**Background**
Laboratories inject small, measured samples of liquid or gas by hand through a rubber septum, into a vial or the inlet of a chromatograph. They need a reusable glass syringe of 500 µL with a removable needle. It is a premium hand tool: accuracy and long life count for more than cost, but it is bought by the handful. We expect to sell 3,000 a year.

We are a small maker of laboratory instruments. We machine metals and plastics, work and print glass, grind, solder and bond. Outside firms supply castings, mouldings, rubber, sheet work, springs, plating and drawn stock.

**Goals**
- Deliver 500 µL over the full scale, within 1%.
- Read to 5 µL by eye, with marks at least 1 mm apart.
- Stay tight at 5 bar, with liquid and gas.
- Slide at 5 N or less when wet, and stay where it is set, either end up.
- Fill with water in 5 s.
- Lock the needle within one turn. Needle and plunger come out by hand for cleaning.

**Constraints**
- The needle connection follows ISO 80369-7 (Luer lock, 6% taper, thread lead 5 mm). It takes 120 N mm of locking torque and a 35 N pull.
- The inlets take a 25 gauge needle, 0.5 mm outside. It reaches at least 35 mm beyond its hub, pierces a septum at 3 N without buckling, and bears a 22 N pull in its hub (ISO 7864).
- The plunger may be pushed home with 40 N.
- Samples are in water, ethanol, methanol, acetonitrile or hexane. Whatever they touch must resist these.
- With the plunger home and needle on, it fits a tray slot 190 mm long and 16 mm wide, and weighs 30 g at most.
- It is stored at -10 to 50 °C. It is rinsed with solvent and dried in air at up to 60 °C with the plunger out.

**Design reasoning**

**What the brief loads**

1. **Pressure is the small load and the thumb the large one.** In the bore chosen below (8.35 mm²), 5 bar pushes back with 0.5 × 8.35 = 4.2 N. The 40 N push loads the stop and the bonds. The needle adds a 35 N pull and 120 N mm of torque.

**Turning 500 µL into a readable length**

2. **Bore 3.26 mm, stroke 60 mm.** π/4 × 3.26² × 60 = 501 µL. Fifty divisions of 10 µL lie 1.2 mm apart, so half a division reads 5 µL. A 4.6 mm bore needs only 30 mm, but its marks are 0.6 mm apart. A 2.3 mm bore needs 120 mm and makes the syringe about 232 mm long, against a 190 mm slot.

3. **Barrel of borosilicate 3.3, 7.7 mm outside and 92.5 mm long.** Tube shrunk on a mandrel holds the bore to 0.01 mm, which is 0.6% of volume. Glass of 10 mm outside would add 6.6 g and take the 26 g syringe past 30 g. At full draw 21.6 mm of glass remains behind the tip. With 0.18 mm of room a side round the rod, the button then wanders only about 0.8 mm each way.

4. **A fired scale.** The marks are printed and fired, so the glass isn't cut. They are longer at each 50 and 100 µL, and longest at zero. There are no figures.

**A plunger that seals gas and still slides**

5. **PTFE tip on a steel rod.** A lapped steel plunger avoids a soft seal, but a 5 µm gap a side over 60 mm leaks tens of µL of gas a second at 5 bar. The usual rubbers swell in hexane or acetonitrile. PTFE resists all the solvents and slides dry.

6. **Two thin lips.** Each is 3.32 mm across, 0.06 over the bore, and hollow behind for 0.8 mm. Pressure spreads the front lip and suction the rear one. The 3.1 mm body between them runs clear. Sliding force is estimated at 3 to 4 N.

7. **Rod of 316, 2.9 mm.** At full draw the button's end is 80 mm behind the glass. As a cantilever the rod buckles at π² × 193,000 × 3.47 / (4 × 80²) = about 260 N, against 40 N. Two barbs, 0.1 mm over the tip's hole, are to hold the tip. They stand 0.08 mm over the pin and bear on 0.5 mm² of PTFE, about 5 N before creep, against 4 N of friction, so deeper barbs must be worked out.

8. **The stop spares the lip.** At zero, a 2.4 mm boss in front meets the floor of the tip's recess, and the lip stays 0.1 mm clear of the face round it. The boss can't take the thumb as well: 40 / 3.74 = 10.7 MPa is about where PTFE yields, and a set there moves zero. So the button's 7 mm foot lands on the finger flange at the same moment and takes the push there. Its seat is 0.5 mm deeper than the rod goes, so that the length can be set on the thread.

**A Luer cone that doesn't put brass in the sample**

9. **Separate PTFE cone, brass lock head.** A one-piece metal head saves a piece. But its thread tool would have only 1.27 mm between cone and thread crests, the sample would touch the metal, and a gasket would still be needed. The PTFE cone is also the gasket. Its flange is squeezed 0.04 mm between glass and head. Its spigot is 0.03 mm under the bore, so that it slides in and should stay free at 60 °C. Pressed in 0.03 mm tight it would seal too, but stretch the glass at an estimated 9 MPa when new, and harder when warm.

10. **A square key takes the torque.** Without it, locking a needle would wring the seals. The key is 4.75 mm square in a 2 mm web. At 120 N mm its corners see 120 / (4 × 2 × 2.29² / 3) = 8.6 MPa, high for PTFE.

11. **Epoxy holds both fittings.** A metal press fit would stress the glass. Each socket is 7.95 mm across and laps 5 mm of glass, which gives 121 mm² and a 0.125 mm bond line. The head cures under 250 N. If the thumb pushes 40 N against a blocked needle, 48 bar acts on the bore's 4.06 mm mouth and adds 4.8 × 12.9 = 62 N. That is 312 / 121 = 2.6 MPa.

**A needle that fills fast and doesn't buckle**

12. **Thin-wall tube, 0.5 by 0.3 mm, 39 mm exposed.** Filling in 5 s takes about 0.2 bar through its 42 mm. A 0.15 mm bore would need 16 times that, more than suction can give. With its point held by the septum, the needle buckles at 20.2 × 515 / 39² = 6.8 N. At 60 mm long it would buckle at 2.9 N.

13. **Hub of 316, tube soldered in.** 22 N over π × 0.5 × 3 = 4.7 mm² is 4.7 MPa. Tin-silver melts low enough to leave the hard-drawn tube hard.

**Making 3,000 a year**

Moulds and dies don't pay at this number, so nearly everything is turned from bar.

- Barrel: tube cut, annealed, ends ground, scale fired. This asks for one section throughout and square ends.
- Lock head, finger flange, thumb button: free-cutting brass C360, plated. The head needs a relief behind its thread, and its web is broached square. The flange comes from hexagon bar, whose flats stay on the rim.
- Cone and tip: PTFE rod. The cone's key is milled. Each of the tip's recesses is bored while its wall is thick, and the lip is turned afterwards.
- Rod: ground bar, with only the ends turned.
- Hub: turned, with milled flats and lugs, then taper bored.
- Needle: drawn tube cut to length, point ground.
- Bought: glass tube, needle tube, bar, plating, epoxy, locking compound, solder.

**Putting it together**

1. Prove the barrel with water at 72 bar, sealed on its end faces so that the mouths are proved too. Wash it and gauge the bore.
2. Slide the cone's spigot into the front of the bore.
3. Slide the head's square over the key and bond the head under 250 N.
4. Bond the finger flange on a centring pin.
5. Press the tip over the barbs. Screw the button on the rod with locking compound.
6. Wet the plunger and push it in through the flange's funnel. Before the compound sets, adjust the button on the rod until it lands on the flange just as the tip meets the cone.
7. Solder the tube into the hub with a wire in its bore, and flush out the flux.
8. Lock the needle on, test for leaks, and weigh delivered water.

**Check against the brief**

- 500 µL within 1%: missed for gas at 5 bar (see the trade-offs). For liquid, met on bore and stroke, 498 to 504 µL across the bore's tolerance. That leaves 0.13 mm for scale error, to be checked by weighing.
- Marks and reading: met, 1.2 mm apart, 5 µL at half a division.
- 5 bar: to be tested, with the squeezed flange as the cone's only seal. Keeping the plunger in at 5 bar is missed, as only the thumb holds it.
- Sliding at 5 N: to be tested. Staying put: met, as the estimated 3 N of friction far exceeds the syringe's 0.26 N weight.
- Fill in 5 s: met by calculation.
- Lock within one turn: met, 238° from the collar's mouth. Apart by hand: met for the needle. For the plunger it waits on barbs that surely bring the tip out.
- ISO 80369-7: sizes met, material missed. It asks for a modulus above 700 MPa, and PTFE has about 500. The cone needs a stiffer plastic and a gasket, unless the buyer agrees to PTFE. 120 N mm: to be tested for creep of the key. 35 N: met at the lugs, 7.8 MPa in shear and 17.5 × 1 / 0.3 = 58 MPa in bending, against about 205 for 316. Not shown for the head's bond: with the lasting 250 N squeeze it sees 285 / 121 = 2.4 MPa, and brass outgrows glass at 60 °C. Its creep and heat stress must be worked out.
- Needle: met on gauge and on reach, 39 mm. 3 N is met while the septum holds the point; if it skids, the needle bends at about 0.8 N. 22 N: to be tested.
- 40 N push: met by calculation. The button lands on 13.8 mm² of the finger flange, and 40 / 13.8 = 2.9 MPa is little for brass. The plunger's length is set at assembly.
- Solvents: met by glass, PTFE and stainless steel, but not shown for the epoxy that rinsing can wet. A thin ring of solder at the needle's foot also touches the sample, so acids are unwelcome.
- Tray and mass: met, 171.8 by 13.8 mm and 26 g.
- Temperature: to be tested. At -10 °C the lips shrink about 0.02 mm of their 0.06, partly in the step PTFE takes near 19 °C. At 60 °C the spigot grows about 0.016 mm, which leaves 0.004 mm in the smallest bore for its own tolerance. That is too little for turned PTFE, so the spigot must be resized.

**Trade-offs**

- About 16 µL stays in the cone, 3 µL round its spigot and 28 µL in the hub. Air must be primed out, rinsing takes several strokes, and gas compresses there. With the needle's 3 µL that makes 50 µL, so at a 5 bar inlet 5 × 50 = 250 µL of a gas sample stays behind. A smaller space can't cure this, as the needle alone keeps back 15 µL, and 1% allows 5. This is open: the buyer must say whether gas goes into pressure. If so, the sample must be measured at that pressure, behind a valve yet to be designed.
- Nothing limits pressure. 40 N on a blocked needle makes 48 bar and could burst the glass, where 4.8 × (7.7² + 3.26²) / (7.7² - 3.26²) = 6.9 MPa acts in the bore, and up to 8.5 MPa at its 4.06 mm front mouth. A pressed spigot would add 9. So the spigot slides in, at some cost in tightness, and each barrel is proved with water at 72 bar before the cone goes in. Glass scratched in use may still burst, so a guard or a pressure limit has yet to be designed.
- The epoxy rules out soaking and autoclaving. Rinsing can wet it at the flange, so a grade that bears the solvents must be found.
- A worn cone can't be changed, as the head traps it. Long life isn't shown: wear needs testing, and a short-lived cone needs a removable head.
- There is no rear stop, so a careless pull brings the plunger out. So can an inlet at 5 bar, as its 4.2 N beats 3 N of friction, and the sample follows. A stop that comes off by hand for cleaning must keep the tip in the glass.

**Open point**

Keeping the plunger in the glass is missed, and holds up the release, as do the other misses above. The model below doesn't have the rear stop yet. Still to be worked out:
- what it catches, as the soft tip stands only 0.1 mm out from the rod, and its lips 0.2 mm
- how it fastens to the flange, clear of the button's landing, and comes off by hand

design.py (build123d, millimetres) builds the pieces and their assembly, and ends with product, the parts list, where each made piece names the folder of its shop programs. Its other words: bodies: what moves as one, the first standing still; joins: how the copies of a body hold; joints: a tree, each at 0 in the pose drawn; holds_by: the pair that keeps a setting, or hand, or load; lifted: off the floor for this move; stops: copies that meet at the end of a range; order: each copy with the way it comes from, and how far; show: about six seconds of the product at work; stands: false if it is held, hung or bolted down; comes_out: pulls right out; yearly: how many are made in a year; spec: the ratings, loads, sizes and flows of such a product; lead: screwed in along its way.

FILE: design.py
from math import acos, asin, degrees, radians, tan

from build123d import *


# Barrel
GLASS_D = 7.7
GLASS_L = 92.5  # the ends lie in the fittings
BORE, STROKE = 3.26, 60  # 500 µL
ENTRY, ENTRY_L = 0.4, 1  # radial and axial lead-in at both ends of the bore
DIVISIONS = 50
TICK_R, TICK_DEPTH = 0.3, 0.04  # the ticks are printed and fired on uncut glass; they are drawn as a shallow round engraving
TICK_FROM, TICK_ARCS = -30, (24, 38, 54)  # degrees from the front, and round the tube for the ticks of 10, 50 and 100 µL
ZERO_FROM, ZERO_ARC = -56, 100
SOCKET_D = GLASS_D + 0.25  # room for the epoxy and the scatter of the tube, in head and flange

# Luer lock, ISO 80369-7
TAPER, MALE_L, FEMALE_L = 0.06, 8, 7.6
MALE_D, FEMALE_D, CONE_PROUD = 3.98, 4.28, 2.3
LUER_EDGE = 0.3  # lead-in on the cone's tip and in the hub's mouth
WEDGE = 5.6  # cone in the hub when locked, 0.04 tight
ROOT_D, CREST_D, LEAD, STARTS = 8, 7, 5, 2  # right hand
RIDGE_W, FLANK = 0.8, 25  # the thread's ridge at its root
LUG_SPAN, LUG_W, LUG_T, LUG_ROOT = 7.78, 2.8, 0.8, 1.6

# Lock head
HEAD_L, KNURL_D, COLLAR_D, COLLAR_L = 16, 9.8, 8.8, 7.6
KNURLS, KNURL_DEPTH, KNURL_EDGE, COLLAR_EDGE = 36, 0.25, 0.3, 0.1
SKIRT_L, SKIRT_D = 1.2, 8.3  # takes in the fillet of epoxy
HEAD_SOCKET, WEB_T = 6, 2
SQUARE_AF, WEB_HOLE = 4.8, 4.9  # the square hole in the web, and its pilot
THREAD_IN, THREAD_L = 0.6, 5  # plain mouth and thread; a hub lands on the cone's key before its lugs run out

# Luer cone
SPIGOT_D, SPIGOT_L = BORE - 0.03, 6.5  # free in the bore even at 60 °C, to spare the glass; from zero to the end of the glass
SEAL_D, SEAL_GAP, SQUEEZE = 7.5, 1, 0.04  # the flange is squeezed 4% between glass and web
KEY_AF, KEY_D = SQUARE_AF - 0.05, 6.6  # takes the needle's torque into the head
PASSAGE = 1
LEAD_IN = (0.1, 0.3)  # radial and axial, on the spigot and the key

# Finger flange
HEX_AF, RIM_D, RIM_T, RIM_R, RIM_TURN = 12, 13.5, 1.7, 0.8, -8
CUP_D, FLANGE_H = 9.2, 6.5
CUP_SKIRT = 0.8  # takes in the fillet of epoxy
FLOOR_T, THROAT_D, THROAT_R = 1.5, 3.8, 0.2  # clear of the lips, and within the glass's lead-in, wherever the epoxy sets
FUNNEL_D, FUNNEL_ANGLE = 5, 60

# Plunger
BUTTON_D, DISC_T, DISC_R, BUTTON_H = 13.8, 2.8, 1.3, 18.8
STEM_BASE, STEM_TOP, STEM_EDGE = 5, 7, 0.15  # the stem's foot spans the funnel and lands on the finger flange
ROD_D = 2.9
SEAT_D, SEAT_L = 3, 3  # the whole rod enters the button, so that the stud isn't bent
SEAT_ROOM = 0.5  # beyond the rod's shoulder, to set the plunger's length on the thread
STUD_D, STUD_PITCH, STUD_L, RELIEF_D, RELIEF_L = 2.5, 0.45, 5, 1.8, 1.4  # M2.5
TAP_L, PILOT_L = 5.8, 6.8  # below the rod's shoulder
TIP_L, TIP_D = 4.4, 3.1
LIP_D, LIP_RAMP, LIP_W = BORE + 0.06, 0.25, 0.15  # one lip at each end of the tip
RECESS_D, RECESS_MOUTH, RECESS_L = 2.5, 2.7, 0.8  # inside each lip, so that it gives, and pressure spreads it
BOSS_D, LIP_GAP = 2.4, 0.1  # rod and spigot bear on the floors of the recesses, clear of the lips
TIP_HOLE, PIN_L = 1.8, 2.2  # plain and blind; the pin bears on its floor
PIN_D, BARB_D = TIP_HOLE + 0.02, TIP_HOLE + 0.1  # the barbs bite into the hole
BARBS, BARB_LAND, BARB_RAMP, PIN_NOSE = (0.5, 1.5), 0.25, 0.25, 1.5  # from the rod's boss

# Needle; heights from the hub's mouth
HUB_L, HUB_NECK, GRIP_D, GRIP_AF, GRIP_TURN = 12.3, 5.4, 6.7, 5.6, -26
GRIP_FROM, GRIP_TO, GRIP_EDGE = 3.9, 6.9, 0.4
SHOULDER_D, SHOULDER_Z, WAIST_D, WAIST_Z, FLARE_R = 4.8, 7.6, 2.7, 9.7, 4
OLIVE_D, OLIVE_Z, OLIVE_R, NOSE_D = 3, 10.2, 5, 2.3
HUB_DRILL, HUB_BORE = 3.7, 0.4
NEEDLE_D, NEEDLE_BORE, NEEDLE_OUT = 0.5, 0.3, 39  # 25 gauge, thin wall
NEEDLE_HOLE, NEEDLE_SEAT = NEEDLE_D + 0.1, 3  # room for the solder; the tube stands centred on the drill's cone
WELL_D = 1.2  # leads the tube in, and holds the ring of solder
BEVELS = ((12, 0), (16, -60), (16, 60))  # lancet point: slope, and turn about the tube
NEEDLE_L = NEEDLE_SEAT + NEEDLE_OUT

# Heights, with the plunger at zero
FLANGE_Z = BUTTON_H  # the button lands on the flange
GLASS_Z = FLANGE_Z + FLOOR_T
ZERO_Z = GLASS_Z + GLASS_L - SPIGOT_L
HEAD_Z = GLASS_Z + GLASS_L + SEAL_GAP - HEAD_SOCKET
CONE_L = HEAD_Z + HEAD_L + CONE_PROUD - ZERO_Z
SEAL_TOP = SPIGOT_L + SEAL_GAP + SQUEEZE
HUB_Z = ZERO_Z + CONE_L - WEDGE
NEEDLE_Z = HUB_Z + HUB_L - NEEDLE_SEAT
ROD_Z = BUTTON_H - SEAT_L
ROD_L = ZERO_Z - TIP_L - LIP_GAP - ROD_Z
PIN_Z = ROD_L + LIP_GAP + RECESS_L

# Angle of a lug's corner; radius and angle of the centre of the hollow beside it
LUG_CORNER = degrees(asin(LUG_W / LUG_SPAN))
HOLLOW_R = GRIP_D / 2 + LUG_ROOT
HOLLOW_FROM = LUG_CORNER + degrees(acos((HOLLOW_R ** 2 + (LUG_SPAN / 2) ** 2 - LUG_ROOT ** 2) / (HOLLOW_R * LUG_SPAN)))
# Height in the head of the ridge above the lug at +x, whose flank bears on that corner
RIDGE_Z = HUB_Z - HEAD_Z + LUG_T + LEAD * LUG_CORNER / 360 + RIDGE_W / 2 - (ROOT_D - LUG_SPAN) / 2 * tan(radians(FLANK))

# The ticks of each length: where they start, their arc, and their numbers
TICKS = [(ZERO_FROM, ZERO_ARC, [0]), *[(TICK_FROM, arc, [n for n in range(1, DIVISIONS + 1) if (n % 5 == 0) + (n % 10 == 0) == rank])
                                       for rank, arc in enumerate(TICK_ARCS)]]
# The planes of the needle's point
FACETS = [Plane((NEEDLE_D / 2 - 0.01, 0, NEEDLE_L), z_dir=Vector(-1, 0, tan(radians(slope))).rotate(Axis.Z, turn)) for slope, turn in BEVELS]

UP = (Align.CENTER, Align.CENTER, Align.MIN)


def point_of(drill):
    """Length of a drill's 118 degree point."""
    return drill / 2 / tan(radians(59))


def make_barrel():
    zero, radius, front = ZERO_Z - GLASS_Z, GLASS_D / 2, Plane.XZ.rotated((0, 0, -90))
    with BuildPart() as barrel:
        with BuildSketch(front):
            Polygon((BORE / 2 + ENTRY, 0), (radius, 0), (radius, GLASS_L), (BORE / 2 + ENTRY, GLASS_L),
                    (BORE / 2, GLASS_L - ENTRY_L), (BORE / 2, ENTRY_L), align=None)
        revolve(axis=Axis.Z)
        for start, arc, ticks in TICKS:
            with BuildSketch(front.rotated((0, 0, start))):
                with Locations([(radius + TICK_R - TICK_DEPTH, zero - n * STROKE / DIVISIONS) for n in ticks]):
                    Circle(TICK_R)
            revolve(axis=Axis.Z, revolution_arc=arc, mode=Mode.SUBTRACT)
    return barrel.part


def make_luer_cone():
    """Luer male taper on a square key; its flange is squeezed on the end of the glass, and its spigot fills the bore down to zero."""
    (rise, run), key_top = LEAD_IN, CONE_L - MALE_L
    with BuildPart() as cone:
        with BuildSketch(Plane.XZ):
            Polygon((0, -RECESS_L), (BOSS_D / 2, -RECESS_L), (BOSS_D / 2, LIP_GAP), (SPIGOT_D / 2 - rise, LIP_GAP),
                    (SPIGOT_D / 2, LIP_GAP + run), (SPIGOT_D / 2, SPIGOT_L), (SEAL_D / 2, SPIGOT_L), (SEAL_D / 2, SEAL_TOP),
                    (KEY_D / 2, SEAL_TOP), (KEY_D / 2, key_top - run), (KEY_D / 2 - rise, key_top),
                    ((MALE_D + TAPER * MALE_L) / 2, key_top), ((MALE_D + TAPER * LUER_EDGE) / 2, CONE_L - LUER_EDGE),
                    (MALE_D / 2 - LUER_EDGE, CONE_L), (0, CONE_L), align=None)
        revolve(axis=Axis.Z)
        with BuildSketch(Plane.XY.offset(SEAL_TOP)):
            Circle(SEAL_D / 2)
            Rectangle(KEY_AF, KEY_AF, mode=Mode.SUBTRACT)
        extrude(amount=key_top - SEAL_TOP, mode=Mode.SUBTRACT)
        Hole(PASSAGE / 2)
    return cone.part


def make_luer_thread():
    """The ridges of the Luer lock collar, in the head's coordinates."""
    sunk = 0.1  # into the collar's wall
    height, foot = (ROOT_D - CREST_D) / 2 + sunk, RIDGE_W + 2 * sunk * tan(radians(FLANK))
    with BuildPart() as thread:
        for turn in range(0, 360, 360 // STARTS):
            with BuildSketch(Plane.XZ.rotated((0, 0, turn))):
                with Locations((CREST_D / 2 + height / 2, RIDGE_Z - LEAD)):
                    Trapezoid(foot, height, 90 - FLANK, rotation=90)
            sweep(path=Rot(Z=turn) * Helix(LEAD, 1.5 * LEAD, ROOT_D / 2, center=(0, 0, RIDGE_Z - LEAD)), is_frenet=True)
        split(bisect_by=Plane.XY.offset(HEAD_L - THREAD_IN), keep=Keep.BOTTOM)
        split(bisect_by=Plane.XY.offset(HEAD_L - THREAD_IN - THREAD_L), keep=Keep.TOP)
    return thread.part


def make_lock_head():
    knurl_top, web_top = HEAD_L - COLLAR_L, HEAD_SOCKET + WEB_T
    thread = make_luer_thread()
    with BuildPart() as head:
        with BuildSketch(Plane.XZ):
            Polygon((SOCKET_D / 2, 0), (SKIRT_D / 2, 0), (KNURL_D / 2, SKIRT_L), (KNURL_D / 2, knurl_top - KNURL_EDGE),
                    (KNURL_D / 2 - KNURL_EDGE, knurl_top), (COLLAR_D / 2, knurl_top), (COLLAR_D / 2, HEAD_L - COLLAR_EDGE),
                    (COLLAR_D / 2 - COLLAR_EDGE, HEAD_L), (ROOT_D / 2, HEAD_L), (ROOT_D / 2, web_top), (WEB_HOLE / 2, web_top),
                    (WEB_HOLE / 2, HEAD_SOCKET), (SOCKET_D / 2, HEAD_SOCKET), align=None)
        revolve(axis=Axis.Z)
        with BuildSketch():
            with PolarLocations(KNURL_D / 2, KNURLS, start_angle=180 / KNURLS):
                RegularPolygon(KNURL_DEPTH, 4)
        extrude(amount=knurl_top, mode=Mode.SUBTRACT)
        Box(SQUARE_AF, SQUARE_AF, web_top, align=UP, mode=Mode.SUBTRACT)
        add(thread)
    return head.part


def make_finger_flange():
    with BuildPart() as flange:
        Cylinder(RIM_D / 2, RIM_T, align=UP)
        fillet(flange.edges().filter_by(GeomType.CIRCLE), RIM_R)
        with BuildSketch():
            RegularPolygon(HEX_AF / 2, 6, major_radius=False)
        extrude(amount=RIM_T, mode=Mode.INTERSECT)
        Cylinder(CUP_D / 2, FLANGE_H, align=UP)
        chamfer(flange.edges().sort_by(Axis.Z)[-1], (CUP_D - SKIRT_D) / 2, CUP_SKIRT, reference=flange.faces().sort_by(Axis.Z)[-1])
        with Locations((0, 0, FLANGE_H)):
            CounterBoreHole(THROAT_D / 2, SOCKET_D / 2, FLANGE_H - FLOOR_T)
        with Locations(-Plane.XY):
            CounterSinkHole(THROAT_D / 2, FUNNEL_D / 2, counter_sink_angle=FUNNEL_ANGLE)
        fillet(flange.edges().filter_by(GeomType.CIRCLE).filter_by(lambda e: e.is_closed and e.radius < SOCKET_D / 2 - THROAT_R), THROAT_R)
    return flange.part


def make_thumb_button():
    pilot = STUD_D - STUD_PITCH
    with BuildPart() as button:
        Cylinder(BUTTON_D / 2, DISC_T, align=UP)
        fillet(button.edges().filter_by(GeomType.CIRCLE), DISC_R)
        with Locations((0, 0, DISC_T)):
            Cone(STEM_BASE / 2, STEM_TOP / 2, BUTTON_H - DISC_T, align=UP)
        chamfer(button.edges().sort_by(Axis.Z)[-1], STEM_EDGE)
        with BuildSketch(Plane.XZ):
            with Locations((0, ROD_Z)):
                Polygon((0, SEAT_L), (0, -PILOT_L - point_of(pilot)), (pilot / 2, -PILOT_L), (pilot / 2, -TAP_L),
                        (STUD_D / 2, -TAP_L), (STUD_D / 2, -SEAT_ROOM), (SEAT_D / 2, -SEAT_ROOM), (SEAT_D / 2, SEAT_L), align=None)
        revolve(axis=Axis.Z, mode=Mode.SUBTRACT)
    return button.part


def make_plunger_rod():
    edge, top = (STUD_D - RELIEF_D) / 2, PIN_Z + PIN_L
    barbs = [(d / 2, PIN_Z + back + z) for back in BARBS for d, z in (
        (PIN_D, 0), (BARB_D, 0), (BARB_D, BARB_LAND), (PIN_D, BARB_LAND + BARB_RAMP))]
    with BuildPart() as rod:
        with BuildSketch(Plane.XZ):
            Polygon((0, -STUD_L), (RELIEF_D / 2, -STUD_L), (STUD_D / 2, edge - STUD_L), (STUD_D / 2, -RELIEF_L),
                    (RELIEF_D / 2, -RELIEF_L), (RELIEF_D / 2, 0), (ROD_D / 2, 0), (ROD_D / 2, ROD_L), (BOSS_D / 2, ROD_L),
                    (BOSS_D / 2, PIN_Z), (PIN_D / 2, PIN_Z), *barbs[:-1], (PIN_NOSE / 2, top), (0, top), align=None)
        revolve(axis=Axis.Z)
    return rod.part


def make_plunger_tip():
    """The front lip seals against pressure, the rear one against suction; the body between them runs clear of the glass."""
    end = [(0, RECESS_L), (RECESS_D / 2, RECESS_L), (RECESS_MOUTH / 2, 0), (TIP_D / 2, 0), (LIP_D / 2, LIP_RAMP),
           (LIP_D / 2, LIP_RAMP + LIP_W), (TIP_D / 2, 2 * LIP_RAMP + LIP_W)]
    with BuildPart() as tip:
        with BuildSketch(Plane.XZ):
            Polygon(*end, *[(r, TIP_L - z) for r, z in reversed(end)], align=None)
        revolve(axis=Axis.Z)
        Cylinder(TIP_HOLE / 2, RECESS_L + PIN_L, align=UP, mode=Mode.SUBTRACT)
    return tip.part


def make_needle_hub():
    """Luer female lock."""
    seat = HUB_L - NEEDLE_SEAT + point_of(NEEDLE_HOLE - NEEDLE_D)
    with BuildPart() as hub:
        with BuildSketch(Plane.XZ):
            with BuildLine():
                Polyline((NOSE_D / 2, HUB_L), (0, HUB_L), (0, 0), (HUB_NECK / 2, 0), (HUB_NECK / 2, GRIP_FROM - GRIP_EDGE),
                         (GRIP_D / 2, GRIP_FROM), (GRIP_D / 2, GRIP_TO), (SHOULDER_D / 2, SHOULDER_Z))
                RadiusArc((SHOULDER_D / 2, SHOULDER_Z), (WAIST_D / 2, WAIST_Z), FLARE_R)
                Line((WAIST_D / 2, WAIST_Z), (OLIVE_D / 2, OLIVE_Z))
                RadiusArc((OLIVE_D / 2, OLIVE_Z), (NOSE_D / 2, HUB_L), -OLIVE_R)
            make_face()
        revolve(axis=Axis.Z)
        Box(GRIP_AF, GRIP_AF, HUB_L, align=UP, mode=Mode.INTERSECT)
        with BuildSketch():
            Circle(LUG_SPAN / 2)
            for side in (0, 180):
                SlotArc(CenterArc((0, 0), HOLLOW_R, side + HOLLOW_FROM, 180 - 2 * HOLLOW_FROM), 2 * LUG_ROOT, mode=Mode.SUBTRACT)
        extrude(amount=LUG_T)
        with BuildSketch(Plane.XZ):
            Polygon((0, 0), (FEMALE_D / 2 + LUER_EDGE, 0), ((FEMALE_D - TAPER * LUER_EDGE) / 2, LUER_EDGE),
                    ((FEMALE_D - TAPER * FEMALE_L) / 2, FEMALE_L), (HUB_DRILL / 2, FEMALE_L), (0, FEMALE_L + point_of(HUB_DRILL)), align=None)
            Polygon((0, seat - point_of(NEEDLE_HOLE)), (NEEDLE_HOLE / 2, seat), (NEEDLE_HOLE / 2, HUB_L), (0, HUB_L), align=None)
        revolve(axis=Axis.Z, mode=Mode.SUBTRACT)
        with Locations((0, 0, HUB_L)):
            CounterSinkHole(HUB_BORE / 2, WELL_D / 2, counter_sink_angle=90)
    return hub.part


def make_needle_tube():
    with BuildPart() as tube:
        Cylinder(NEEDLE_D / 2, NEEDLE_L, align=UP)
        Hole(NEEDLE_BORE / 2)
        for facet in FACETS:
            split(bisect_by=facet, keep=Keep.BOTTOM)
    return tube.part


if __name__ == "__main__":
    assembly = Compound(children=[
        Location((0, 0, GLASS_Z)) * make_barrel(),  # Barrel-1
        Location((0, 0, ZERO_Z), (0, 0, GRIP_TURN)) * make_luer_cone(),  # Luer cone-1
        Location((0, 0, HEAD_Z), (0, 0, GRIP_TURN)) * make_lock_head(),  # Lock head-1
        Location((0, 0, FLANGE_Z), (0, 0, RIM_TURN)) * make_finger_flange(),  # Finger flange-1
        Location((0, 0, 0)) * make_thumb_button(),  # Thumb button-1
        Location((0, 0, ROD_Z)) * make_plunger_rod(),  # Plunger rod-1
        Location((0, 0, ZERO_Z - TIP_L)) * make_plunger_tip(),  # Plunger tip-1
        Location((0, 0, HUB_Z), (0, 0, GRIP_TURN)) * make_needle_hub(),  # Needle hub-1
        Location((0, 0, NEEDLE_Z)) * make_needle_tube(),  # Needle tube-1
    ])

PULL_OUT = ZERO_Z - FLANGE_Z  # until the tip leaves the flange
UNLOCK = round(360 * (WEDGE - CONE_PROUD) / LEAD)  # degrees until the hub leaves the collar; then it lifts straight off the cone
BAR_RATED, DOSE = 5, 0.8 * STROKE
SLIDING = {"joint": "plunger", "grip": "Thumb button-1", "at": [0, 0, DISC_T / 2], "hold": "Finger flange-1",
           "by": [["Plunger tip-1", "Barrel-1"]], "source": "worked"}
LOCKING = {"joint": "needle", "grip": "Needle hub-1", "at": list(Vector(0, -GRIP_AF / 2, HUB_Z + GRIP_TO - 0.5).rotate(Axis.Z, GRIP_TURN)), "hold": "Lock head-1",
           "by": [["Needle hub-1", "Luer cone-1"], ["Needle hub-1", "Lock head-1"]], "source": "usual torque of a Luer lock"}
STUD = {"d": STUD_D, "pitch": STUD_PITCH}

product = {
    "name": "500 µL gas-tight glass syringe with Luer lock needle",
    "yearly": 3000,
    "pieces": {
        "Barrel": {"folder": "barrel", "material": "borosilicate glass 3.3", "finish": "clear"},
        "Luer cone": {"folder": "luer_cone", "material": "PTFE", "finish": "white plastic"},
        "Lock head": {"folder": "lock_head", "material": "brass C360", "finish": "nickel"},
        "Finger flange": {"folder": "finger_flange", "material": "brass C360", "finish": "nickel"},
        "Thumb button": {"folder": "thumb_button", "material": "brass C360", "finish": "chrome",
                         "threads": [{"male": False, **STUD, "from": [0, 0, ROD_Z - SEAT_ROOM], "to": [0, 0, ROD_Z - TAP_L]}]},
        "Plunger rod": {"folder": "plunger_rod", "material": "stainless steel 316", "finish": "stainless steel",
                        "threads": [{"male": True, **STUD, "from": [0, 0, -RELIEF_L], "to": [0, 0, -STUD_L]}]},
        "Plunger tip": {"folder": "plunger_tip", "material": "PTFE", "finish": "white plastic"},
        "Needle hub": {"folder": "needle_hub", "material": "stainless steel 316", "finish": "stainless steel"},
        "Needle tube": {"folder": "needle_tube", "material": "stainless steel 304", "finish": "stainless steel"},  # hard-drawn temper
    },
    "bodies": {
        "barrel": ["Barrel-1", "Luer cone-1", "Lock head-1", "Finger flange-1"],
        "plunger": ["Thumb button-1", "Plunger rod-1", "Plunger tip-1"],
        "needle": ["Needle hub-1", "Needle tube-1"],
    },
    "joins": [
        ["Luer cone-1", "Lock head-1", "press"],  # the head squeezes the cone's flange on the glass
        ["Lock head-1", "Barrel-1", "glue"],  # epoxy, outside the fluid path; cured under 250 N, which squeezes the cone's flange
        ["Finger flange-1", "Barrel-1", "glue"],  # epoxy, cured on a centring pin
        ["Thumb button-1", "Plunger rod-1", "glue"],  # locking compound on the seat and the thread
        ["Plunger tip-1", "Plunger rod-1", "press"],  # forced over the barbs
        ["Needle tube-1", "Needle hub-1", "solder"],  # tin-silver, which leaves the tube hard; a wire keeps the bore open, and the flux is flushed out
    ],
    "joints": [
        {"name": "plunger", "type": "slide", "on": "barrel", "moves": "plunger", "at": [0, 0, ZERO_Z], "axis": [0, 0, -1],
         "range": [0, PULL_OUT], "comes_out": True, "lifted": True, "holds_by": ["Plunger tip-1", "Barrel-1"]},
        {"name": "needle", "type": "screw", "on": "barrel", "moves": "needle", "at": [0, 0, HUB_Z], "axis": [0, 0, 1],
         "pitch": LEAD, "range": [0, UNLOCK], "comes_out": True, "holds_by": ["Needle hub-1", "Luer cone-1"]},
    ],
    "stops": [
        {"joint": "plunger", "at": 0, "between": ["Thumb button-1", "Finger flange-1"]},
        {"joint": "needle", "at": 0, "between": ["Needle hub-1", "Luer cone-1"]},
    ],
    "order": [
        {"put": ["Barrel-1"]},
        {"put": ["Luer cone-1"], "from": [0, 0, 1], "travel": 12},
        {"put": ["Lock head-1"], "from": [0, 0, 1], "travel": 22},
        {"put": ["Finger flange-1"], "from": [0, 0, -1], "travel": 10},
        {"group": "plunger", "steps": [
            {"put": ["Plunger rod-1"]},
            {"put": ["Thumb button-1"], "from": [0, 0, -1], "travel": 10},
            {"put": ["Plunger tip-1"], "from": [0, 0, 1], "travel": 6}]},
        {"put": ["@plunger"], "from": [0, 0, -1], "travel": 92},
        {"group": "needle", "steps": [
            {"put": ["Needle hub-1"]},
            {"put": ["Needle tube-1"], "from": [0, 0, 1], "travel": 6}]},
        {"put": ["@needle"], "from": [0, 0, 1], "travel": 7, "lead": LEAD, "at": [0, 0, HUB_Z]},  # it slides on straight until the lugs catch
    ],
    "show": [
        {"move": {"needle": UNLOCK}, "seconds": 0.8},
        {"move": {"needle": 0}, "seconds": 0.8},
        {"move": {"plunger": STROKE}, "seconds": 2.4},
        {"move": {"plunger": 0}, "seconds": 2},
    ],
    "stands": False,  # held in the hand; it only balances on its button
    "spec": {
        "size": [BUTTON_D, BUTTON_D, NEEDLE_Z + NEEDLE_L], "grams": 26, "bar": BAR_RATED, "range_c": [-10, 60],  # stored and dried; not autoclaved
        "mates": [["Luer cone-1", "luer male lock"], ["Needle hub-1", "luer female lock"]],
        "wetted": ["Barrel-1", "Luer cone-1", "Plunger tip-1", "Needle hub-1", "Needle tube-1"],
        "meets": ["water", "ethanol", "methanol", "acetonitrile", "hexane"],
        "flows": [{"of": "water", "bar": BAR_RATED, "in": [0, 0, NEEDLE_Z + NEEDLE_L - 3], "out": [0, 0, ZERO_Z + 1],
                   "open": {"plunger": STROKE}, "bore": NEEDLE_BORE}],
        "loads": [{"in": "Barrel-1", "bar": BAR_RATED}, {"on": "Needle hub-1", "newtons": 35, "way": [0, 0, 1]},
                  {"on": "Needle tube-1", "newtons": 22, "way": [0, 0, 1], "at": [0, 0, NEEDLE_Z + NEEDLE_L / 2]},  # ISO 7864
                  {"on": "Thumb button-1", "newtons": 40, "way": [0, 0, 1], "at": [0, 0, 0]}],
        "acts": [
            {"act": "insert plunger", **SLIDING, "from": PULL_OUT, "to": 0,
             "curve": [[PULL_OUT, 0.1], [PULL_OUT - 2, 0.1], [PULL_OUT - 3, 1.6], [PULL_OUT - 6, 1.6], [PULL_OUT - 7, 3.2], [0.2, 3.2], [0, 6]]},
            {"act": "luer lock", **LOCKING, "from": UNLOCK, "to": 0, "curve": [[UNLOCK, 1], [43, 2], [20, 35], [0, 100]]},
            {"act": "syringe plunger draw", **SLIDING, "from": 0, "to": STROKE, "by": [*SLIDING["by"], "suction"],
             "curve": [[0, 0], [0.2, 4], [1, 3.4], [STROKE, 3.4]]},
            {"act": "set the volume to 400 µL", **SLIDING, "from": STROKE, "to": DOSE, "curve": [[STROKE, 0], [STROKE - 0.2, 3.6], [STROKE - 1, 3.2], [DOSE, 3.2]]},
            {"act": "pierce septum", "mate": "vial 12x32 septum", "from": 0, "to": 10, "grip": "Lock head-1", "at": [0, -KNURL_D / 2, HEAD_Z + 5],
             "by": ["septum rubber, cut by the point and rubbing on the tube"], "curve": [[0, 0], [2, 2.5], [3, 1], [10, 1]], "source": "estimated"},
            {"act": "syringe plunger dispense", **SLIDING, "from": DOSE, "to": 0, "by": [*SLIDING["by"], "back pressure"],
             "curve": [[DOSE, 0], [DOSE - 0.2, 4], [DOSE - 1, 3.4], [0.2, 3.4], [0, 6]]},
            {"act": "luer lock undo", **LOCKING, "from": 0, "to": UNLOCK, "curve": [[0, 0], [2, 60], [20, 20], [43, 2], [UNLOCK, 1]]},
            {"act": "pull plunger out to clean", **SLIDING, "from": 0, "to": PULL_OUT,
             "curve": [[0, 0], [0.2, 3.6], [1, 3.2], [PULL_OUT - 7, 3.2], [PULL_OUT - 6, 1.6], [PULL_OUT - 3, 1.6], [PULL_OUT - 2, 0.1], [PULL_OUT, 0.1]]},
        ],
    },
}
